**Hand-over after the visit to the robot arm builder**

The customer builds small collaborative arms and sells them to machine shops. They need a strain wave gear reducer for one joint, 20,000 a year. It must also carry the arm, because there is no room for a separate bearing. They will pay for accuracy, but our factory cost should stay under €120.

**Duty**
- Ratio 100. The controller takes the exact figure, so 99 to 101 will do.
- 24 Nm rated, 54 Nm repeated peak at starts and stops, 124 Nm tilting moment.
- The motor gives 0.4 Nm continuously at 2,000 rpm.
- 8,000 hours at rated torque and speed.
- Less than 1 arcminute of play at the output.

**Room**
- At most 35 mm along the axis, without the customer's own screws.
- At most 650 g.

**What it fits**
- Housing: 80 mm locating diameter, twelve M3 screws evenly spaced on a 74 mm circle. They pass right through the reducer.
- Arm flange: locates on 60 mm and has a 50 mm opening in its middle. Its M3 screws sit on a 54 mm circle with 20 places; 16 are used, and every fifth is free for us.
- Motor shaft: 8 mm with a 3 mm key, coming through from the housing side. It runs true to the housing within 0.02 mm. Its shoulder and end screw can hold a part and take thrust.

**Surroundings and handling**
- Indoors, 0 to 40 °C, mounted in any direction. Grease must not reach the outside of the joint. The customer's motor housing and arm flange close the two ends.
- The arm's cables run outside the joint.
- The gear must arrive as a unit that can be handled without coming apart. Whatever goes on the motor shaft may be packed separately, and their fitters must be able to draw it off again for service.

The designer's answer:

The motor settles the ratio first. At an assumed efficiency of 0.75, 24 Nm through 101:1 needs 24 / (101 × 0.75) = 0.32 Nm, and the motor has 0.4. Two waves and a difference of two teeth give that ratio: 200 teeth on the flexible gear (the flexspline) and 202 in the rigid one (the circular spline). With the flexspline held, the output turns once in 202 / 2 = 101 turns.

The teeth want the largest circle that fits inside the arm's 54 mm screw circle. I take a pitch diameter of 43.18 mm, or 1.7 in, which the trade calls size 17. At the peak the teeth pass 54 / 0.0216 = 2,500 N.

**Hat or cup**

A cup-shaped flexspline has its floor turned inward. The motor shaft has to come through there, and the torque has to go out to the housing's 74 mm circle, so a cup would need a second flange. I turn the floor outward instead, like a hat's brim. The brim ends in a 3 mm rim that lies under the housing ring, and the customer's twelve screws clamp both. The middle stays open for the shaft.

**Carrying 124 Nm in one row**

Two thin ball bearings of 60 mm bore, each 10 mm wide, would carry the arm. The second row adds 10 mm to a gear that is already about 31 mm long, which breaks the 35 mm limit. A full steel section between 60 and 80 mm also weighs 17 g per millimetre, so up to 170 g comes on top. One row of crossed rollers takes tilt in both directions.

I use 30 rollers, 5 mm in diameter and 4.8 mm long, on a 60 mm circle. Alternate rollers face opposite ways, so about 15 work against a tilt. The worst one carries 124 / (0.030 × 7.5) = 551 N along the axis, or 780 N square to its flank. Over 3.6 mm of contact that gives about 1,800 MPa, against the 4,000 MPa usual as the static limit for rollers. The grooves are 0.002 mm narrower than the graded rollers, so the bearing has no play.

The rollers have to get in. A housing ring split at the groove would have its preload set by whoever tightens the screws. I keep the ring whole and load it through a 7.5 mm radial hole; a crossed roller stands at most (5 + 4.8) / √2 = 6.9 mm high. A plug closes the hole, and a taper pin locks it. Ring and plug are ground together, and the pin brings the plug back to the same place after loading. The pin's thick end stands out 2 mm, so it can be drawn, and it also clocks the flexspline.

Moulded nylon spacers keep the rollers apart. Both rings are 100Cr6, forged near to shape, turned, induction hardened at the raceway and ground.

**A tube that bends 4,000 times a minute**

The cam pushes the flexspline out 0.21 mm at two opposite ends and draws it in as much between them. Bending stress rises with wall thickness and torsion falls with it. The tube is 0.25 mm thick, thinned to 0.2 mm in the neck above the brim. There the peak torque gives 54,000 / (2π × 20.95² × 0.2) = 98 MPa of shear. Under the teeth the wall is 0.52 mm over the balls, and the wave alone bends it to 210,000 × 0.26 × 3 × 0.21 / 21.1² = 77 MPa, before the notch effect of the tooth roots and the load on the teeth. With those I estimate a swing of 370 MPa either way at rated torque and 560 MPa at the peak. Steel at 40 HRC has a strength of about 1,250 MPa, and teeth left as cut bear some 40% of it, 500 MPa, for any number of turns. They would take the peak only for a limited number, so the tooth roots are shot-peened. I count on a fifth more from that: 500 × 1.2 = 600 MPa, just 7% above the peak's swing.

It is 42CrMo4 at 40 HRC. Bar stock would take 1 kg of steel for a part of under 0.1 kg, so it starts as a forging, hardened and tempered before cutting; a finished tube this thin would distort. Ring dies cut all 200 teeth together and stop in a run-out behind them. The wall is still thick then. The roots are peened with 0.05 mm beads, small enough for their 0.15 mm radius, and the bore is thinned afterwards.

On the long axis the pitch lines meet and the teeth engage 0.2 mm deep. On the short axis they clear by 0.22 mm. The tube cones when it bends, so the tooth gaps sink 0.04 mm toward the mouth and the tips fall 0.1 mm toward the inner end.

The circular spline is stiff and simple. A steel forging would do, but the cost aim decides for sand-cast ductile iron, with teeth broached straight through. It bolts to the inner bearing ring, so tilt passes into the rollers and not through the mesh.

**The wave generator**

Two plain rollers could push the tube out, but would leave it unsupported between them. An oval cam inside a thin ball bearing supports it all round. The bearing has 23 balls of 4 mm. Its races are ground round, and the cam springs them oval; the 0.8 mm inner race then bends to 230 MPa. The cam stands 0.23 mm over and under its mean radius: 0.21 for the wave and 0.02 for play.

A sliding coupling in the hub would absorb shaft error, at the price of more parts and length. The shaft is promised true within 0.02 mm, which shifts the flanks by 0.02 × tan 18° = 0.0065 mm. I leave that to the give of the thin tube and use a solid C45 hub with a keyway. Two M4 holes take a puller.

**Screws, grease and building it**

The customer's screws carry the load. At a modest 2 kN each and a friction of 0.15, the 16 on the arm side hold 16 × 2,000 × 0.15 × 0.027 = 130 Nm. Tilt loads the worst of them with 2 × 124 / (16 × 0.027) = 574 N. Four small screws on each side only hold the unit together in transit; their heads lie below the mounting faces.

A 59 × 68 × 5 mm lip seal closes the gap between the rings, and O-rings close the two joints. Rollers, balls, pin, seal, O-rings and screws are bought. There is no wiring, and the arm's cables pass outside.

Assembly starts with the inner ring in the housing ring. Rollers and spacers go in through the hole, then plug, pin and seal. The circular spline goes on from the front and the flexspline from the rear. The wave generator is built separately: balls between the races, cage on, cam pressed in. The customer greases the gear and, before the arm flange goes on, slides the wave generator over the shaft from the front, turning it slowly.

**Check against the brief**

The design can't be released until the stress in the flexspline's neck and brim is worked out and the fatigue test under peak torque is passed.

- Ratio: met, 101 where 99 to 101 will do, with the housing side held.
- Motor torque: 0.32 of 0.4 Nm by calculation; the efficiency is to be tested.
- Rated and peak torque: the screws are sound, holding 130 Nm. The tube's 98 MPa of shear counts as 98 × √3 = 170 MPa against the 500 it bears, but the wave also bends the neck and the brim; the two together must be worked out before release. Tooth fatigue is to be tested. Without peening, the flexspline would bear the 54 Nm peak only for a limited number of turns and miss the repeated peak. With it I expect 600 MPa against a swing of 560. That margin is thin and both figures are estimates, and a broken flexspline lets the arm drop. Peened flexsplines must therefore be fatigue-tested at 54 Nm for as many turns of the cam as the customer's starts and stops take in 8,000 hours.
- Tilting moment: met by calculation at rollers and screws.
- Life: I estimate 10,000 hours for the flexible bearing against 8,000; to be tested. The crossed rollers carry the arm for 8,000 × 60 × 2,000 / 101 = 9.5 million turns. The 4,000 MPa is only a static limit, so their fatigue life has still to be calculated.
- Play: to be tested, on a shaft 0.02 mm out of true. The mesh is drawn without backlash, but this depends on grading the balls to each measured cam. The shaft's error of 0.0065 mm at a flank is itself worth 1 arcminute, but it leaves gaps of 0 + 0.0065 mm at one end of the oval and 0 - 0.0065 mm at the other. The output can turn only as far as the smaller gap lets it, so the error adds no play; it presses the flanks harder at the tight end. New flanks touch along narrow lines and must bed in by a few micrometres.
- Length: met, 30.8 mm with the wave generator fitted.
- Mass: met, about 530 of 650 g.
- Fits: met for the 80 and 60 mm diameters, both screw circles and the keyed 8 mm shaft. The 47.5 mm collar passes the arm's 50 mm opening.
- Grease: to be tested, from 0 to 40 °C and in every mounting direction. The loading plug is a push fit with no seal of its own.
- Handling and service: met. The gear is held by its own screws, and the wave generator can be drawn off.
- Cost: not costed, so the €120 isn't shown; every part and the assembly need a price at 20,000 a year first. The forged blanks, cast circular spline, moulded plastics and bought rolling elements serve it; the peening adds to it.

design.py (build123d, millimetres) builds the pieces and their assembly, and ends with product, the parts list, where each made piece names the folder of its shop programs. Its other words: bodies: what moves as one, the first standing still; joins: how the copies of a body hold; joints: a tree, each at 0 in the pose drawn; after: joints that move first; loose: taken away before the rest moves; flexible: thin and springy; couples: gears, screws, belts and cables; order: each copy with the way it comes from, and how far; show: about six seconds of the product at work; part_of: the larger machine; yearly: how many are made in a year; spec: the ratings, loads, sizes and flows of such a product; turn: leaves its place by turning; tolerances: datums, sizes and fits that matter, by piece.

FILE: design.py
"""Hat-type strain wave reducer, size 17, ratio 100, with a cross roller output bearing.


Fitted, its oval cam bends both races and the flexspline's toothed end, so that the teeth mesh at the
two ends of the long axis. Each turn of the cam moves the circular spline on by two teeth."""

from math import asin, cos, degrees, pi, radians, remainder, sin, sqrt, tan

from build123d import *


FLEX_TEETH, SPLINE_TEETH = 200, 202
PRESSURE_ANGLE, FLANK_R, ADDENDUM = 18, 0.8, 0.1
# From the pitch line on, the inner teeth round off toward their tips, so that loaded teeth enter clear of each other's corners
SPLINE_TIP_R = 0.3
# The flexspline's deflection over the balls. There the pitch lines meet on the long axis, and the teeth mesh
# 0.2 deep without backlash; on the short axis they clear by 0.22.
WAVE = 0.21
FLEX_PITCH_D = 43.18
SPLINE_PITCH_D = FLEX_PITCH_D + 2 * WAVE
FLEX_TIP_D, SPLINE_TIP_D = FLEX_PITCH_D + 2 * ADDENDUM, SPLINE_PITCH_D - 2 * ADDENDUM
# The tube cones. From over the balls, the flexspline's gaps sink toward its mouth and its tips fall toward
# their inner end, so that a quarter of the teeth share the rated torque, along most of their face.
MOUTH_RELIEF, TIP_RELIEF = 0.04, 0.1
RATIO = SPLINE_TEETH / (SPLINE_TEETH - FLEX_TEETH)  # 101 with the flexspline held, 100 the other way about

# Mounting faces: M3 clearance holes, 12 in the housing and 16 of 20 places in the circular spline
UNIT_D = 80
HOUSING_PCD, HOUSING_HOLES = 74, 12
OUTPUT_PCD, OUTPUT_PLACES = 54, 20
BOLT_HOLE_D = 3.5
SCREW_D, SCREW_PITCH, HOLDING_SCREWS = 3, 0.5, 4
THREAD_DEPTH, TAP_DRILL_DEPTH = 6, 7.5
DRILL_POINT = 140
BREAK, EDGE, LEAD_IN = 0.15, 0.3, 0.5

# Flexspline
FLEX_BORE, FLEX_TOP = 41.7, 26
RIM_T, RIM_BORE, RIM_FILLET = 3, 60, 0.5
TUBE_WALL, NECK_WALL, NECK_LENGTH = 0.25, 0.2, 3
DIAPHRAGM_EDGE_T, DIAPHRAGM_MID_T, BEND_R = 0.4, 0.22, 1
TOOTH_WIDTH, TOOTH_RUN_OUT, TOOTH_CHAMFER, FLEX_LEAD_IN = 8, 2, 0.2, 0.15
REAR_PCD, REAR_POCKET_DEPTH = 72.4, 1.9
# A step on the rim pilots in a skirt of the outer ring, and the plug's pin clocks it
RIM_PILOT_D, RIM_PILOT_PLAY, RIM_STEP_Z, SKIRT_Z, CLOCK_HOLE_D = 78.5, 0.01, 1.4, 1.5, 3.4

# Cross roller bearing
ROLLER_PCD, ROLLER_Z, ROLLERS = 60, 8.6, 30
ROLLER_D, ROLLER_LENGTH, ROLLER_EDGE = 5, 4.8, 0.2
ROLLER_PRELOAD = 0.002  # each groove is this much narrower than its graded rollers
VEE = (ROLLER_D - ROLLER_PRELOAD) / sqrt(2)  # from the roller circle to a groove's apex
RELIEF_W, RELIEF_DEPTH = 1, 0.2  # at each groove's root
# The webs fill the 1.24 between neighbouring rollers but for 1.4 all round, too little for a spacer to leave its rollers
SPACER_D, SPACER_WEB, SPACER_LENGTH, SPACER_HOLLOW_R = 4, 1.19, 2.7, 2.52
SPACER_HOLE_D, SPACER_DRAFT = 1.2, 1
OUTER_TOP, OUTER_SINK_D = 19, 4.5
OUTER_BORE, SEAT_FILLET = 61, 0.5
INNER_D, INNER_BOTTOM, INNER_TOP = 59, 3.8, 20
INNER_BORE, INNER_STEP_Z = 45, 13
PLUG_D, PLUG_LENGTH, PLUG_ANGLE = 7.5, 9.3, 120
PLUG_PLAY = 0.005  # a push fit, matched to its ring
PIN_D, PIN_LENGTH, PIN_TAPER, PIN_GRIP = 3, 14, 1 / 50, 0.01  # ISO 2339 taper pin, driven home in ring and plug
PIN_Z, PIN_CORE_D, PIN_HOLE_DEPTH = 1, 2.9, 13.5  # its thick end stands out of the ring, to be drawn by
PIN_SEAT_Z = PIN_Z + PIN_LENGTH - PIN_GRIP / PIN_TAPER
SEAL_D, SEAL_W = 68, 5
SEAL_PRESS = 0.25  # DIN 3760 allowance on a rubber outside
SEAL_WALL, SEAL_LIP_T, SEAL_LIP_DROP, SEAL_GAP, SEAL_GRIP = 1, 0.6, 3.6, 0.4, 0.3
CORD, GLAND_W, GLAND_DEPTH, REAR_ORING_BORE = 1, 1.4, 0.78, 64

# Circular spline
SPLINE_D, SPLINE_TOP, SPLINE_SINK_D = 60, 26.5, 3.8
COLLAR_D, COLLAR_TOP, MOUTH_D = 47.5, 29, 44.5
POCKET_W, POCKET_DEPTH = 6, 3.2
PILOT_D, PILOT_LENGTH, PILOT_PLAY = 46, 2, 0.02

# Screws: ISO 4762 M3 x 8 in front, ISO 7380 M3 x 6 at the rear; the robot's flanges cover their heads
CAP_LENGTH, BUTTON_LENGTH, SCREW_TIP = 8, 6, 0.3
CAP_D, CAP_H, CAP_EDGE_R, CAP_KEY, CAP_SOCKET, CAP_SINK_D = 5.5, 3, 0.6, 2.5, 1.65, 3.1
BUTTON_D, BUTTON_H, BUTTON_TOP_D, BUTTON_R, BUTTON_KEY, BUTTON_SOCKET = 5.7, 1.65, 2.6, 3, 2, 1.1

# Wave generator
RACE_W, OUTER_RACE_BORE, RACE_EDGE, RACE_PLAY = 6.2, 39.5, 0.2, 0.02
INNER_RACE_BORE, INNER_RACE_D = 30.9, 32.5
CAM_PRESS = 0.01  # a light fit, 80 MPa in the race; the oval keys it
# The gear's thrust draws the race away from the cam's flange, so every pair has to come out tight
CAM_SCATTER = 0.008  # the most either way on the oval's mean diameter, gauged on every cam
RACE_BORE_UNDER = 0.008  # the bore is never over its size: ISO 492 class 5
BALL_D, BALL_PCD, BALLS, GROOVE_R = 4, 36, 23, 2.08
BALL_PLAY = 0.015  # across the grooves, of which the press fit leaves 0.01; set by the balls' grade
CAM_RISE = WAVE + BALL_PLAY + (RACE_PLAY - CAM_PRESS) / 2  # the oval over and under its mean radius: the wave and all play
CAGE_D, CAGE_TOP = 38.6, 6
CAGE_BORE, PRONG_BORE, CAGE_BOTTOM, CAGE_POCKET_D, CAGE_DRAFT = 33.4, 34.8, 2, 4.2, 0.5
FLANGE_D, FLANGE_TOP = 34, 7
HUB_D, HUB_TOP, HUB_FILLET = 16, 11.5, 0.8
SHAFT_D, KEY_W, KEY_TO = 8, 3, 5.4  # 8 H7 with a DIN 6885 keyway for the motor's shaft
PULLER_D, PULLER_PITCH, PULLER_SINK_D, PULLER_SPAN = 4, 0.7, 4.3, 22.5  # two M4 holes for a puller

HOUSING_ANGLE, OUTPUT_ANGLE, CAM_ANGLE = -22, -32.5, -58
GENERATOR_X, GENERATOR_Y = 68.5, -2
GENERATOR_SEAT_Z = 19.3  # underside of the wave generator when fitted
BALLS_Z = GENERATOR_SEAT_Z + RACE_W / 2
GENERATOR_LIFT = 34

# Ratings of size 17 at ratio 100, in N m
RATED_TORQUE, PEAK_TORQUE, TILTING_MOMENT, EFFICIENCY = 24, 54, 124, 0.75

ON_FLOOR = (Align.CENTER, Align.CENTER, Align.MIN)
HANGING = (Align.CENTER, Align.CENTER, Align.MAX)


def polar(radius, angle):
    return radius * cos(radians(angle)), radius * sin(radians(angle))


def gap_arcs(teeth, pitch_d, way, *flank):
    """The tooth gap on +X as arcs of three points: flank, root, flank. way: 1 for outer teeth, -1 for inner.

    flank: its arcs from tip to root, each a radius and three heights over the pitch line, where they are tangent.
    """
    slope, side = radians(PRESSURE_ANGLE), []
    for arc_r, heights in flank:
        slopes = [asin(sin(slope) + height / arc_r) for height in heights]
        widths = [pi * pitch_d / teeth / 4 + arc_r * (cos(slope) - cos(there)) for there in slopes]
        radii = [pitch_d / 2 + way * height for height in heights]
        side.append([polar(radius, degrees(width / radius)) for radius, width in zip(radii, widths)])
    root = heights[-1] - widths[-1] * (1 - sin(slopes[-1])) / cos(slopes[-1])
    other = [[(x, -y) for x, y in reversed(arc)] for arc in reversed(side)]
    return *side, [side[-1][-1], (pitch_d / 2 + way * root, 0), other[0][0]], *other


FLEX_GAP = gap_arcs(FLEX_TEETH, FLEX_PITCH_D, 1, (FLANK_R, (2 * ADDENDUM, 0, -ADDENDUM)))
SPLINE_GAP = gap_arcs(SPLINE_TEETH, SPLINE_PITCH_D, -1, (SPLINE_TIP_R, (1.5 * ADDENDUM, ADDENDUM, 0)), (FLANK_R, (0, -ADDENDUM / 2, -ADDENDUM)))


def gap_section(arcs):
    with BuildSketch() as section:
        with BuildLine():
            for arc in arcs:
                ThreePointArc(*arc)
            Line(arcs[-1][-1], arcs[0][0])
        make_face()
    return section.sketch


def raceway(land_d):
    """The 90 degree groove in a bearing ring's land, with its root relief, from below upward."""
    side = 1 if land_d > ROLLER_PCD else -1
    apex = ROLLER_PCD / 2 + side * VEE
    half = [(land_d / 2, abs(apex - land_d / 2)), (apex - side * RELIEF_W / 2, RELIEF_W / 2), (apex + side * RELIEF_DEPTH, RELIEF_W / 2)]
    return [(r, ROLLER_Z - h) for r, h in half] + [(r, ROLLER_Z + h) for r, h in reversed(half)]


HOUSING_BOLTS = [polar(HOUSING_PCD / 2, 360 * (k + 0.5) / HOUSING_HOLES) for k in range(HOUSING_HOLES)]
OUTPUT_BOLTS = [polar(OUTPUT_PCD / 2, 360 * k / OUTPUT_PLACES) for k in range(OUTPUT_PLACES)]
FRONT_SCREWS = OUTPUT_BOLTS[:: OUTPUT_PLACES // HOLDING_SCREWS]
REAR_SCREWS = [polar(REAR_PCD / 2, 360 * k / HOLDING_SCREWS) for k in range(HOLDING_SCREWS)]
PULLER_HOLES = [(0, PULLER_SPAN / 2), (0, -PULLER_SPAN / 2)]
PIN_AT = polar(HOUSING_PCD / 2, PLUG_ANGLE)


def tapped_hole():
    """The room of a blind M3 hole, from z = 0 downward."""
    core = (SCREW_D - SCREW_PITCH) / 2
    point = TAP_DRILL_DEPTH + core / tan(radians(DRILL_POINT / 2))
    with BuildPart() as hole:
        with BuildSketch(Plane.XZ):
            Polygon((0, 0), (0, -point), (core, -TAP_DRILL_DEPTH), (core, -THREAD_DEPTH),
                    (SCREW_D / 2, -THREAD_DEPTH), (SCREW_D / 2, 0), align=None)
        revolve(axis=Axis.Z)
    return hole.part


def pin_hole_radius(z):
    """The taper pin's hole at that height; past the pin's thin end it runs on parallel."""
    return (PIN_D + max((PIN_SEAT_Z - z) * PIN_TAPER, 0)) / 2


def pin_hole():
    """The room of the blind taper hole through outer ring and plug."""
    end, core = RIM_T + PIN_HOLE_DEPTH, PIN_CORE_D / 2
    with BuildPart() as hole:
        with BuildSketch(Plane.XZ):
            Polygon((0, RIM_T), (pin_hole_radius(RIM_T) + BREAK, RIM_T), *[(pin_hole_radius(z), z) for z in (RIM_T + BREAK, PIN_SEAT_Z, end)],
                    (core, end), (0, end + core / tan(radians(DRILL_POINT / 2))), align=None)
        revolve(axis=Axis.Z)
    return hole.part


def screw_pockets(pcd):
    """Room for the holding screws' heads, open to the rim."""
    with BuildSketch() as pockets:
        with PolarLocations((pcd + POCKET_W) / 2, HOLDING_SCREWS):
            SlotCenterToCenter(POCKET_W, POCKET_W)
    return pockets.sketch


def make_flexspline():
    """Round while the wave generator is out; fitted, that bends the toothed end oval by WAVE."""
    bore, rim, outside, tip = FLEX_BORE / 2, RIM_BORE / 2, UNIT_D / 2, FLEX_TIP_D / 2
    wall, under = bore + TUBE_WALL, RIM_T - DIAPHRAGM_EDGE_T
    bend, neck, band = wall + BEND_R, RIM_T + BEND_R, FLEX_TOP - TOOTH_WIDTH
    pilot, section = (RIM_PILOT_D - RIM_PILOT_PLAY) / 2, gap_section(FLEX_GAP)
    with BuildPart() as gap:
        loft([Pos(0, 0, band - TOOTH_RUN_OUT) * section, Pos(0, 0, BALLS_Z) * section, Pos(-MOUTH_RELIEF, 0, FLEX_TOP) * section], ruled=True)
    with BuildPart() as flexspline:
        with BuildSketch(Plane.XZ):
            with BuildLine():
                # Rim, with its pilot
                Polyline((rim, under - RIM_FILLET), (rim, EDGE), (rim + EDGE, 0), (outside - EDGE, 0), (outside, EDGE),
                         (outside, RIM_STEP_Z - BREAK), (outside - BREAK, RIM_STEP_Z), (pilot, RIM_STEP_Z),
                         (pilot, RIM_T - EDGE), (pilot - EDGE, RIM_T), (rim, RIM_T))
                # Diaphragm, thinnest midway; bend; thinned neck
                ThreePointArc((rim, RIM_T), ((rim + bend) / 2, under + DIAPHRAGM_MID_T), (bend, RIM_T))
                RadiusArc((bend, RIM_T), (wall, neck), BEND_R)
                ThreePointArc((wall, neck), (bore + NECK_WALL, neck + NECK_LENGTH / 2), (wall, neck + NECK_LENGTH))
                # Tube, tooth band and bore
                Polyline((wall, neck + NECK_LENGTH), (wall, band - TOOTH_RUN_OUT), (tip - TIP_RELIEF, band), (tip, BALLS_Z),
                         (tip, FLEX_TOP - TOOTH_CHAMFER), (tip - TOOTH_CHAMFER, FLEX_TOP), (bore + FLEX_LEAD_IN, FLEX_TOP),
                         (bore, FLEX_TOP - EDGE), (bore, under + bend - bore))
                RadiusArc((bend, under), (bore, under + bend - bore), bend - bore)
                Line((bend, under), (rim - RIM_FILLET, under))
                RadiusArc((rim - RIM_FILLET, under), (rim, under - RIM_FILLET), RIM_FILLET)
            make_face()
        revolve(axis=Axis.Z)
        with PolarLocations(0, FLEX_TEETH):
            add(gap.part, mode=Mode.SUBTRACT)
        with Locations(*HOUSING_BOLTS, *REAR_SCREWS):
            Hole(BOLT_HOLE_D / 2)
        with Locations(PIN_AT):
            Hole(CLOCK_HOLE_D / 2)
        extrude(screw_pockets(REAR_PCD), amount=REAR_POCKET_DEPTH, dir=(0, 0, 1), mode=Mode.SUBTRACT)
    return flexspline.part


def make_circular_spline():
    """The rigid inner gear, with a raised collar in front and a pilot behind."""
    outside, collar, pilot = SPLINE_D / 2, COLLAR_D / 2, (PILOT_D - PILOT_PLAY) / 2
    tip, mouth, bottom = SPLINE_TIP_D / 2, MOUTH_D / 2, INNER_TOP - PILOT_LENGTH
    gap, pockets = gap_section(SPLINE_GAP), screw_pockets(OUTPUT_PCD)
    with BuildPart() as spline:
        with BuildSketch(Plane.XZ):
            Polygon((tip, bottom + mouth - tip), (mouth, bottom), (pilot - EDGE, bottom), (pilot, bottom + EDGE), (pilot, INNER_TOP),
                    (outside - EDGE, INNER_TOP), (outside, INNER_TOP + EDGE), (outside, SPLINE_TOP - EDGE), (outside - EDGE, SPLINE_TOP),
                    (collar, SPLINE_TOP), (collar, COLLAR_TOP - EDGE), (collar - EDGE, COLLAR_TOP),
                    (mouth, COLLAR_TOP), (tip, COLLAR_TOP - mouth + tip), align=None)
        revolve(axis=Axis.Z)
        # Teeth
        with BuildSketch():
            with PolarLocations(0, SPLINE_TEETH):
                add(gap)
        extrude(amount=COLLAR_TOP, mode=Mode.SUBTRACT)
        with Locations(*[(x, y, SPLINE_TOP) for x, y in OUTPUT_BOLTS]):
            CounterSinkHole(BOLT_HOLE_D / 2, SPLINE_SINK_D / 2, counter_sink_angle=90)
        extrude(Pos(0, 0, SPLINE_TOP) * pockets, amount=POCKET_DEPTH, dir=(0, 0, -1), mode=Mode.SUBTRACT)
    return spline.part


def make_outer_ring():
    """The housing: one piece, with the raceway in its bore, the lip seal's seat in front and the flexspline's skirt behind."""
    bore, outside, seat, gland = OUTER_BORE / 2, UNIT_D / 2, SEAL_D / 2, REAR_ORING_BORE / 2
    floor, skirt, thread, taper = OUTER_TOP - SEAL_W, RIM_PILOT_D / 2, tapped_hole(), pin_hole()
    with BuildPart() as ring:
        with BuildSketch(Plane.XZ) as section:
            Polygon((bore, RIM_T + LEAD_IN), (bore + LEAD_IN, RIM_T), (skirt, RIM_T), (skirt, SKIRT_Z + EDGE),
                    (skirt + EDGE, SKIRT_Z), (outside - BREAK, SKIRT_Z), (outside, SKIRT_Z + BREAK),
                    (outside, OUTER_TOP - LEAD_IN), (outside - LEAD_IN, OUTER_TOP), (seat + LEAD_IN, OUTER_TOP),
                    (seat, OUTER_TOP - LEAD_IN), (seat, floor), (bore + LEAD_IN, floor), (bore, floor - LEAD_IN),
                    *reversed(raceway(OUTER_BORE)), align=None)
            fillet(section.vertices().sort_by_distance((seat, floor))[0], SEAT_FILLET)
            # O-ring groove
            with Locations((gland, RIM_T)):
                Rectangle(GLAND_W, GLAND_DEPTH, align=Align.MIN, mode=Mode.SUBTRACT)
        revolve(axis=Axis.Z)
        with Locations(*[(x, y, OUTER_TOP) for x, y in HOUSING_BOLTS]):
            CounterSinkHole(BOLT_HOLE_D / 2, OUTER_SINK_D / 2, counter_sink_angle=90)
        with Locations(*[Location((x, y, RIM_T), (180, 0, 0)) for x, y in REAR_SCREWS]):
            add(thread, mode=Mode.SUBTRACT)
        # Loading hole between two mounting holes, and the blind hole for its plug's pin
        with BuildSketch(Plane((0, 0, ROLLER_Z), z_dir=polar(1, PLUG_ANGLE))):
            Circle(PLUG_D / 2)
        extrude(amount=UNIT_D, mode=Mode.SUBTRACT)
        with Locations(PIN_AT):
            add(taper, mode=Mode.SUBTRACT)
    return ring.part


def make_inner_ring():
    """Its bore pilots the circular spline, with an O-ring in the step; its outside is the lip seal's track."""
    bore, seat, outside, gland = INNER_BORE / 2, PILOT_D / 2, INNER_D / 2, INNER_TOP - GLAND_DEPTH
    thread = tapped_hole()
    with BuildPart() as ring:
        with BuildSketch(Plane.XZ):
            Polygon((bore, INNER_BOTTOM + LEAD_IN), (bore + LEAD_IN, INNER_BOTTOM), (outside - EDGE, INNER_BOTTOM),
                    (outside, INNER_BOTTOM + EDGE), *raceway(INNER_D), (outside, INNER_TOP - LEAD_IN), (outside - EDGE, INNER_TOP),
                    (seat + GLAND_W, INNER_TOP), (seat + GLAND_W, gland), (seat + EDGE, gland), (seat, gland - EDGE),
                    (seat, INNER_STEP_Z + seat - bore), (bore, INNER_STEP_Z), align=None)
        revolve(axis=Axis.Z)
        with Locations(*[(x, y, INNER_TOP) for x, y in OUTPUT_BOLTS]):
            add(thread, mode=Mode.SUBTRACT)
    return ring.part


def make_loading_plug():
    """Lies along X. It is pinned in the outer ring and ground with it, so the raceway runs flush across the loading hole."""
    taper = pin_hole()
    with BuildPart() as plug:
        with BuildSketch(Plane.YZ.offset(OUTER_BORE / 2)):
            with Locations((0, ROLLER_Z)):
                Circle((PLUG_D - PLUG_PLAY) / 2)
        extrude(amount=PLUG_LENGTH)
        chamfer(plug.edges().filter_by(GeomType.CIRCLE), EDGE)
        with BuildSketch(Plane.XZ):
            Polygon(*raceway(OUTER_BORE - LEAD_IN), align=None)
        revolve(axis=Axis.Z, mode=Mode.SUBTRACT)
        # The root relief is milled straight
        with Locations((ROLLER_PCD / 2 + VEE + RELIEF_DEPTH, 0, ROLLER_Z)):
            Box(ROLLER_D, PLUG_D, RELIEF_W, align=(Align.MAX, Align.CENTER, Align.CENTER), mode=Mode.SUBTRACT)
        with Locations((HOUSING_PCD / 2, 0)):
            add(taper, mode=Mode.SUBTRACT)
    return plug.part


def make_spacer():
    """Two crossed hollows cradle the neighbouring rollers; the hole holds grease."""
    centre = SPACER_HOLLOW_R + SPACER_WEB / 2
    with BuildPart() as spacer:
        with BuildSketch():
            Circle(SPACER_D / 2)
        extrude(amount=SPACER_LENGTH / 2, both=True, taper=SPACER_DRAFT)
        with Locations(Location((0, 0, centre), (90, 0, 0)), Location((0, 0, -centre), (0, 90, 0))):
            Cylinder(SPACER_HOLLOW_R, ROLLER_LENGTH, mode=Mode.SUBTRACT)
        Hole(SPACER_HOLE_D / 2)
    return spacer.part


def make_cam():
    """The oval's long axis and the keyway lie along X. The motor's shaft centres it, and an end screw holds it there."""
    bore, hub, seat = SHAFT_D / 2, HUB_D / 2, (INNER_RACE_BORE + CAM_PRESS) / 2
    with BuildPart() as cam:
        with BuildSketch():
            Ellipse(seat + CAM_RISE, seat - CAM_RISE)
        extrude(amount=RACE_W)
        chamfer(cam.edges().sort_by(Axis.Z)[0], EDGE)
        # Flange, which stops the inner race and keeps the cage in, and hub
        with BuildSketch(Plane.XZ) as section:
            Polygon((0, RACE_W), (FLANGE_D / 2, RACE_W), (FLANGE_D / 2, FLANGE_TOP - BREAK), (FLANGE_D / 2 - BREAK, FLANGE_TOP),
                    (hub, FLANGE_TOP), (hub, HUB_TOP - EDGE), (hub - EDGE, HUB_TOP), (0, HUB_TOP), align=None)
            fillet(section.vertices().sort_by_distance((hub, FLANGE_TOP))[0], HUB_FILLET)
        revolve(axis=Axis.Z)
        with Locations((0, 0, HUB_TOP), Location((0, 0, 0), (180, 0, 0))):
            CounterSinkHole(bore, bore + EDGE, counter_sink_angle=90)
        with BuildSketch():
            Rectangle(KEY_TO, KEY_W, align=(Align.MIN, Align.CENTER))
        extrude(amount=HUB_TOP, mode=Mode.SUBTRACT)
        with Locations(*[(x, y, FLANGE_TOP) for x, y in PULLER_HOLES]):
            CounterSinkHole(PULLER_D / 2, PULLER_SINK_D / 2, counter_sink_angle=90)
    return cam.part


def race_groove(land_d):
    """Three points on a flexible race's ball groove: lower edge, bottom, upper edge."""
    side = 1 if land_d > BALL_PCD else -1
    bottom = (BALL_PCD + side * (BALL_D + BALL_PLAY)) / 2
    half = sqrt(GROOVE_R**2 - (GROOVE_R - abs(bottom - land_d / 2)) ** 2)
    return (land_d / 2, RACE_W / 2 - half), (bottom, RACE_W / 2), (land_d / 2, RACE_W / 2 + half)


def flexible_race(land_d, back_d):
    # Drawn round, as ground, and so CAM_RISE into the cam that springs both races oval: 42.12 by 41.24 outside.
    # The chamfers of race and mouth lead that oval into the flexspline
    land, back = land_d / 2, back_d / 2
    corner = back + (RACE_EDGE if back < land else -RACE_EDGE)
    low, bottom, high = race_groove(land_d)
    with BuildPart() as race:
        with BuildSketch(Plane.XZ):
            with BuildLine():
                Polyline(low, (land, 0), (corner, 0), (back, EDGE), (back, RACE_W - EDGE), (corner, RACE_W), (land, RACE_W), high)
                ThreePointArc(low, bottom, high)
            make_face()
        revolve(axis=Axis.Z)
    return race.part


def make_inner_race():
    return flexible_race(INNER_RACE_D, INNER_RACE_BORE)


def make_outer_race():
    return flexible_race(OUTER_RACE_BORE, FLEX_BORE - RACE_PLAY)


def make_cage():
    """A comb: its closed back lies between the balls and the cam's flange, and its prongs space the balls."""
    back, slope = (RACE_W + CAGE_POCKET_D) / 2, tan(radians(CAGE_DRAFT))
    lean = (CAGE_TOP - CAGE_BOTTOM) * slope
    with BuildPart() as cage:
        with BuildSketch(Plane.XZ):
            Polygon((PRONG_BORE / 2 + lean, CAGE_BOTTOM), (CAGE_D / 2 - lean, CAGE_BOTTOM), (CAGE_D / 2, CAGE_TOP), (CAGE_BORE / 2, CAGE_TOP),
                    (CAGE_BORE / 2 + (CAGE_TOP - back) * slope, back + EDGE), (PRONG_BORE / 2, RACE_W / 2 + EDGE), align=None)
        revolve(axis=Axis.Z)
        with BuildSketch(Plane.YZ):
            SlotCenterPoint((0, 0), (0, RACE_W / 2), CAGE_POCKET_D)
        pocket = extrude(amount=CAGE_D, mode=Mode.PRIVATE)
        with PolarLocations(CAGE_BORE / 2 - 1, BALLS):
            add(pocket, mode=Mode.SUBTRACT)
    return cage.part


def make_lip_seal():
    """Steel case and back in rubber; the lip leans toward the grease and presses on the inner ring."""
    outside, shaft = (SEAL_D + SEAL_PRESS) / 2, INNER_D / 2
    heel, lip = shaft + SEAL_GAP, SEAL_W - SEAL_LIP_DROP
    with BuildPart() as seal:
        with BuildSketch(Plane.XZ):
            Polygon((outside - SEAL_WALL, 0), (outside - LEAD_IN, 0), (outside, LEAD_IN), (outside, SEAL_W - LEAD_IN),
                    (outside - LEAD_IN, SEAL_W), (heel, SEAL_W), (heel, SEAL_W - SEAL_WALL), (shaft - SEAL_GRIP, lip),
                    (heel, lip - SEAL_LIP_T), (shaft + SEAL_LIP_T, lip), (heel + SEAL_LIP_T, SEAL_W - SEAL_WALL),
                    (outside - SEAL_WALL, SEAL_W - SEAL_WALL), align=None)
        revolve(axis=Axis.Z)
    return seal.part


def o_ring(bore):
    with BuildPart() as ring:
        Torus((bore + CORD) / 2, CORD / 2)
    return ring.part


def make_front_o_ring():
    return o_ring(PILOT_D)


def make_rear_o_ring():
    return o_ring(REAR_ORING_BORE)


def make_roller():
    with BuildPart() as roller:
        Cylinder(ROLLER_D / 2, ROLLER_LENGTH)
        chamfer(roller.edges().filter_by(GeomType.CIRCLE), ROLLER_EDGE)
    return roller.part


def make_ball():
    with BuildPart() as ball:
        Sphere(BALL_D / 2)
    return ball.part


def make_plug_pin():
    with BuildPart() as pin:
        Cone((PIN_D + PIN_LENGTH * PIN_TAPER) / 2, PIN_D / 2, PIN_LENGTH, align=ON_FLOOR)
        chamfer(pin.edges().filter_by(GeomType.CIRCLE), EDGE)
    return pin.part


def make_front_screw():
    with BuildPart() as screw:
        Cylinder(CAP_D / 2, CAP_H, align=ON_FLOOR)
        Cylinder(SCREW_D / 2, CAP_LENGTH, align=HANGING)
        fillet(screw.edges().sort_by(Axis.Z)[-1], CAP_EDGE_R)
        chamfer(screw.edges().sort_by(Axis.Z)[0], SCREW_TIP)
        with BuildSketch(Plane.XY.offset(CAP_H)):
            RegularPolygon(CAP_KEY / 2, 6, major_radius=False)
        extrude(amount=-CAP_SOCKET, mode=Mode.SUBTRACT)
        with Locations((0, 0, CAP_H)):
            Cone(0, CAP_SINK_D / 2, CAP_SINK_D / 2, align=HANGING, mode=Mode.SUBTRACT)
    return screw.part


def make_rear_screw():
    with BuildPart() as screw:
        with BuildSketch(Plane.XZ):
            with BuildLine():
                Polyline((BUTTON_TOP_D / 2, BUTTON_H), (0, BUTTON_H), (0, 0), (BUTTON_D / 2, 0), (BUTTON_D / 2, EDGE))
                RadiusArc((BUTTON_TOP_D / 2, BUTTON_H), (BUTTON_D / 2, EDGE), BUTTON_R)
            make_face()
        revolve(axis=Axis.Z)
        Cylinder(SCREW_D / 2, BUTTON_LENGTH, align=HANGING)
        chamfer(screw.edges().sort_by(Axis.Z)[0], SCREW_TIP)
        with BuildSketch(Plane.XY.offset(BUTTON_H)):
            RegularPolygon(BUTTON_KEY / 2, 6, major_radius=False)
        extrude(amount=-BUTTON_SOCKET, mode=Mode.SUBTRACT)
    return screw.part


# Places
HOUSING = Rot(0, 0, HOUSING_ANGLE)
OUTPUT = Rot(0, 0, OUTPUT_ANGLE)
GENERATOR = Location((GENERATOR_X, GENERATOR_Y, 0), (0, 0, CAM_ANGLE))
LOADING_ANGLE = HOUSING_ANGLE + PLUG_ANGLE
ROLLER_STEP, BALL_STEP = 360 / ROLLERS, 360 / BALLS
BEARING_AT, GENERATOR_AT = [0, 0, ROLLER_Z], [GENERATOR_X, GENERATOR_Y, RACE_W / 2]
UP, DOWN = [0, 0, 1], [0, 0, -1]


def roller_place(k):
    return Rot(0, 0, LOADING_ANGLE + k * ROLLER_STEP) * Location((ROLLER_PCD / 2, 0, ROLLER_Z), (0, 45 * (-1) ** k, 0))


def spacer_place(k):
    """Bedded between two rollers, square to both their axes."""
    behind, ahead = Plane(roller_place(k)).z_dir, Plane(roller_place(k + 1)).z_dir
    radius = ROLLER_PCD / 2 * cos(pi / ROLLERS) / (1 + sin(pi / ROLLERS) ** 2)
    middle = (*polar(radius, LOADING_ANGLE + (k + 0.5) * ROLLER_STEP), ROLLER_Z)
    return Plane(middle, x_dir=behind, z_dir=ahead.cross(behind) * (-1) ** k).location


def ball_place(k):
    return GENERATOR * Pos(*polar(BALL_PCD / 2, k * BALL_STEP), RACE_W / 2)


if __name__ == "__main__":
    roller, spacer, ball = make_roller(), make_spacer(), make_ball()
    front_screw, rear_screw = make_front_screw(), make_rear_screw()
    assembly = Compound(children=[
        HOUSING * make_outer_ring(),  # Outer ring-1
        HOUSING * make_flexspline(),  # Flexspline-1
        Rot(0, 0, LOADING_ANGLE) * make_loading_plug(),  # Loading plug-1
        HOUSING * Pos(*PIN_AT, PIN_Z) * make_plug_pin(),  # Plug pin-1
        Pos(0, 0, OUTER_TOP - SEAL_W) * make_lip_seal(),  # Lip seal-1
        Pos(0, 0, RIM_T + GLAND_DEPTH / 2) * make_rear_o_ring(),  # Rear O-ring-1
        *[HOUSING * Location((x, y, REAR_POCKET_DEPTH), (180, 0, 0)) * rear_screw for x, y in REAR_SCREWS],  # Rear screw
        *[roller_place(k) * roller for k in range(ROLLERS)],  # Roller
        *[spacer_place(k) * spacer for k in range(ROLLERS)],  # Spacer
        OUTPUT * make_inner_ring(),  # Inner ring-1
        OUTPUT * make_circular_spline(),  # Circular spline-1
        Pos(0, 0, INNER_TOP - GLAND_DEPTH / 2) * make_front_o_ring(),  # Front O-ring-1
        *[OUTPUT * Pos(x, y, SPLINE_TOP - POCKET_DEPTH) * front_screw for x, y in FRONT_SCREWS],  # Front screw
        GENERATOR * make_cam(),  # Cam-1
        GENERATOR * make_inner_race(),  # Inner race-1
        GENERATOR * make_outer_race(),  # Outer race-1
        GENERATOR * make_cage(),  # Cage-1
        *[ball_place(k) * ball for k in range(BALLS)],  # Ball
    ])


def copies(name, count):
    return [f"{name}-{k + 1}" for k in range(count)]


def roller_loading():
    """Rollers and spacers go in through the loading hole in turn and are pushed round the groove; the last roller clicks past its spacers' lips."""
    out = {"from": [*polar(1, LOADING_ANGLE), 0], "travel": 20}
    train = [(f"{name}-{k + 1}", remainder((k + ahead) * ROLLER_STEP, 360)) for k in range(ROLLERS) for name, ahead in (("Roller", 0), ("Spacer", 0.5))]
    steps = [{"put": [copy], "turn": {"at": BEARING_AT, "axis": UP, "angle": -angle}, **out}
             for copy, angle in sorted(train[1:], key=lambda item: -abs(item[1]))]
    room = {"Spacer-1": [*polar(0.8, LOADING_ANGLE + 90), 0], f"Spacer-{ROLLERS}": [*polar(0.8, LOADING_ANGLE - 90), 0]}
    return [*steps, {"put": ["Roller-1"], "aside": room, **out}]


def ball_loading():
    # The balls go in bunched at the wide side, the last ones with the outer race sprung out, and are spread afterwards;
    # here each is turned to its place at once
    angles = {f"Ball-{k + 1}": remainder(k * BALL_STEP, 360) for k in range(BALLS)}
    return [{"put": [ball], "turn": {"at": GENERATOR_AT, "axis": UP, "angle": -angles[ball]},
             "aside": {"Inner race-1": [*polar(-0.7, CAM_ANGLE), 0]}, "path": [[*polar(-0.3, CAM_ANGLE), 0], [0, 0, 10]]}
            for ball in sorted(angles, key=lambda ball: -abs(angles[ball]))]


def running(angle):
    """The input at that angle, with the ball cage and the roller set where rolling takes them."""
    return {"input": angle, "balls": angle * (1 - BALL_D / BALL_PCD) / 2, "rollers": angle / RATIO * (1 - VEE / ROLLER_PCD) / 2}


product = {
    "name": "Strain wave reducer, hat type, size 17, ratio 100",
    "yearly": 20000,
    "part_of": "robot joint",
    "pieces": {
        "Outer ring": {"folder": "outer_ring", "material": "bearing steel 100Cr6", "finish": "blackened steel"},
        "Inner ring": {"folder": "inner_ring", "material": "bearing steel 100Cr6", "finish": "blackened steel"},
        "Loading plug": {"folder": "loading_plug", "material": "bearing steel 100Cr6", "finish": "blackened steel"},
        "Spacer": {"folder": "spacer", "material": "PA6", "finish": "white plastic"},
        "Flexspline": {"folder": "flexspline", "material": "alloy steel 42CrMo4", "finish": "steel"},
        "Circular spline": {"folder": "circular_spline", "material": "ductile iron", "finish": "steel"},
        "Cam": {"folder": "cam", "material": "steel C45", "finish": "steel"},
        "Inner race": {"folder": "inner_race", "material": "bearing steel 100Cr6", "finish": "steel", "flexible": True},
        "Outer race": {"folder": "outer_race", "material": "bearing steel 100Cr6", "finish": "steel"},
        "Cage": {"folder": "cage", "material": "PA6-GF30", "finish": "#dfe0c4 plastic"},
        "Roller": {"bought": f"bearing roller {ROLLER_D} x {ROLLER_LENGTH}, 100Cr6, 62 HRC, ground, crowned, in 0.001 grades", "material": "bearing steel 100Cr6", "finish": "steel", "grams": 0.73},
        "Ball": {"bought": f"BALL {BALL_D}"},
        "Plug pin": {"bought": f"taper pin ISO 2339 A {PIN_D} x {PIN_LENGTH}, ground", "material": "steel C45", "finish": "steel", "grams": 0.85},
        "Lip seal": {"bought": f"shaft seal {INNER_D} x {SEAL_D} x {SEAL_W}, NBR on a steel case", "material": "rubber NBR", "finish": "black rubber", "grams": 6},
        "Front O-ring": {"bought": f"ORING {PILOT_D}x{CORD}", "material": "rubber NBR"},
        "Rear O-ring": {"bought": f"ORING {REAR_ORING_BORE}x{CORD}", "material": "rubber NBR"},
        "Front screw": {"bought": f"ISO4762 M{SCREW_D}x{CAP_LENGTH}", "finish": "blackened steel"},
        "Rear screw": {"bought": f"ISO7380 M{SCREW_D}x{BUTTON_LENGTH}", "finish": "blackened steel"},
    },
    "bodies": {
        "housing": ["Outer ring-1", "Flexspline-1"],
        "output": ["Inner ring-1", "Circular spline-1", "Front O-ring-1", *copies("Front screw", HOLDING_SCREWS)],
        "rollers": [*copies("Roller", ROLLERS), *copies("Spacer", ROLLERS)],
        "race": ["Outer race-1"],
        "balls": ["Cage-1", *copies("Ball", BALLS)],
        "cam": ["Cam-1", "Inner race-1"],
    },
    "joins": [
        ["Plug pin-1", "Outer ring-1", "press"],
        ["Plug pin-1", "Loading plug-1", "press"],
        ["Lip seal-1", "Outer ring-1", "press"],
        ["Inner race-1", "Cam-1", "press"],
    ],
    "tolerances": {"Inner race": {"features": [{"at": [INNER_RACE_BORE / 2, 0, RACE_W / 2], "size": [-RACE_BORE_UNDER, 0]}]}},
    "joints": [
        {"name": "output", "type": "hinge", "on": "housing", "moves": "output", "at": BEARING_AT, "axis": UP},
        {"name": "rollers", "type": "hinge", "on": "housing", "moves": "rollers", "at": BEARING_AT, "axis": UP},
        # No axis of the gear: the fitter's way with the loose wave generator, whose depth the motor's shaft then keeps
        {"name": "fit", "type": "turn-slide", "on": "housing", "moves": "race", "at": [GENERATOR_X / 2, GENERATOR_Y / 2, 0], "axis": UP,
         "range": {"slide": [0, GENERATOR_LIFT], "turn": [0, 180]}, "after": {"fit.slide": GENERATOR_LIFT}, "loose": True},
        {"name": "input", "type": "hinge", "on": "race", "moves": "cam", "at": GENERATOR_AT, "axis": UP,
         "after": {"fit.turn": 180, "fit.slide": GENERATOR_SEAT_Z}},
        {"name": "balls", "type": "hinge", "on": "race", "moves": "balls", "at": GENERATOR_AT, "axis": UP},
    ],
    "couples": [
        # Cam and circular spline never touch: the drive passes through races, balls and the bending flexspline
        {"follows": "output", "drive": "input", "ratio": 1 / RATIO, "between": ["Circular spline-1", "Cam-1"]},
    ],
    # Rollers are graded to the preload, and balls to the measured oval for a mesh without backlash;
    # that, the grease and turning the unit over are left out
    "order": [
        {"put": ["Outer ring-1"]},
        {"put": ["Inner ring-1"], "from": UP, "travel": 25},
        *roller_loading(),
        {"put": ["Loading plug-1"], "from": [*polar(1, LOADING_ANGLE), 0], "travel": 15},
        {"put": ["Plug pin-1"], "from": DOWN, "travel": 15},
        {"put": ["Lip seal-1"], "from": UP, "travel": 10},
        {"put": ["Front O-ring-1"], "from": UP, "travel": 10},
        {"put": ["Circular spline-1"], "from": UP, "travel": 15},
        {"put": copies("Front screw", HOLDING_SCREWS), "from": UP, "travel": 15},
        {"put": ["Rear O-ring-1"], "from": DOWN, "travel": 10},
        {"put": ["Flexspline-1"], "from": DOWN, "travel": 30},
        {"put": copies("Rear screw", HOLDING_SCREWS), "from": DOWN, "travel": 15},
        {"group": "wave generator", "steps": [
            {"put": ["Outer race-1"]},
            {"put": ["Inner race-1"], "from": UP, "travel": 10},
            *ball_loading(),
            {"put": ["Cage-1"], "from": UP, "travel": 10},
            {"put": ["Cam-1"], "from": UP, "travel": 10},
        ]},
        {"put": ["@wave generator"], "from": UP, "travel": 35},
    ],
    "show": [
        {"move": {"fit.slide": GENERATOR_LIFT}, "seconds": 0.6},
        {"move": {"fit.turn": 180}, "seconds": 0.8},
        {"move": {"fit.slide": GENERATOR_SEAT_Z}, "seconds": 0.6},
        {"move": running(360), "seconds": 1, "steady": True},
        {"move": running(135 * RATIO), "seconds": 3.5, "steady": True},
    ],
    "spec": {
        "grams": 570,
        "mates": [["Outer ring-1", f"PCD {HOUSING_PCD}"], ["Flexspline-1", f"PCD {HOUSING_PCD}"], ["Circular spline-1", f"PCD {OUTPUT_PCD}"], ["Inner ring-1", f"M{SCREW_D}"]],
        "size": [None, UNIT_D, COLLAR_TOP],
        # The robot's 28 screws carry these loads, not the eight holding screws alone
        "loads": [{"joint": "output", "newton_metres": PEAK_TORQUE},
                  {"on": "Inner ring-1", "newtons": 1000 * TILTING_MOMENT / (OUTPUT_PCD / 2), "way": DOWN, "at": [OUTPUT_PCD / 2, 0, INNER_TOP]}],
        "work": [{"drive": "input", "by": "motor", "out": "output", "travel": 360 / RATIO,
                  "newtons": 1000 * RATED_TORQUE, "rated": 1000 * RATED_TORQUE / RATIO / EFFICIENCY}],
    },
}
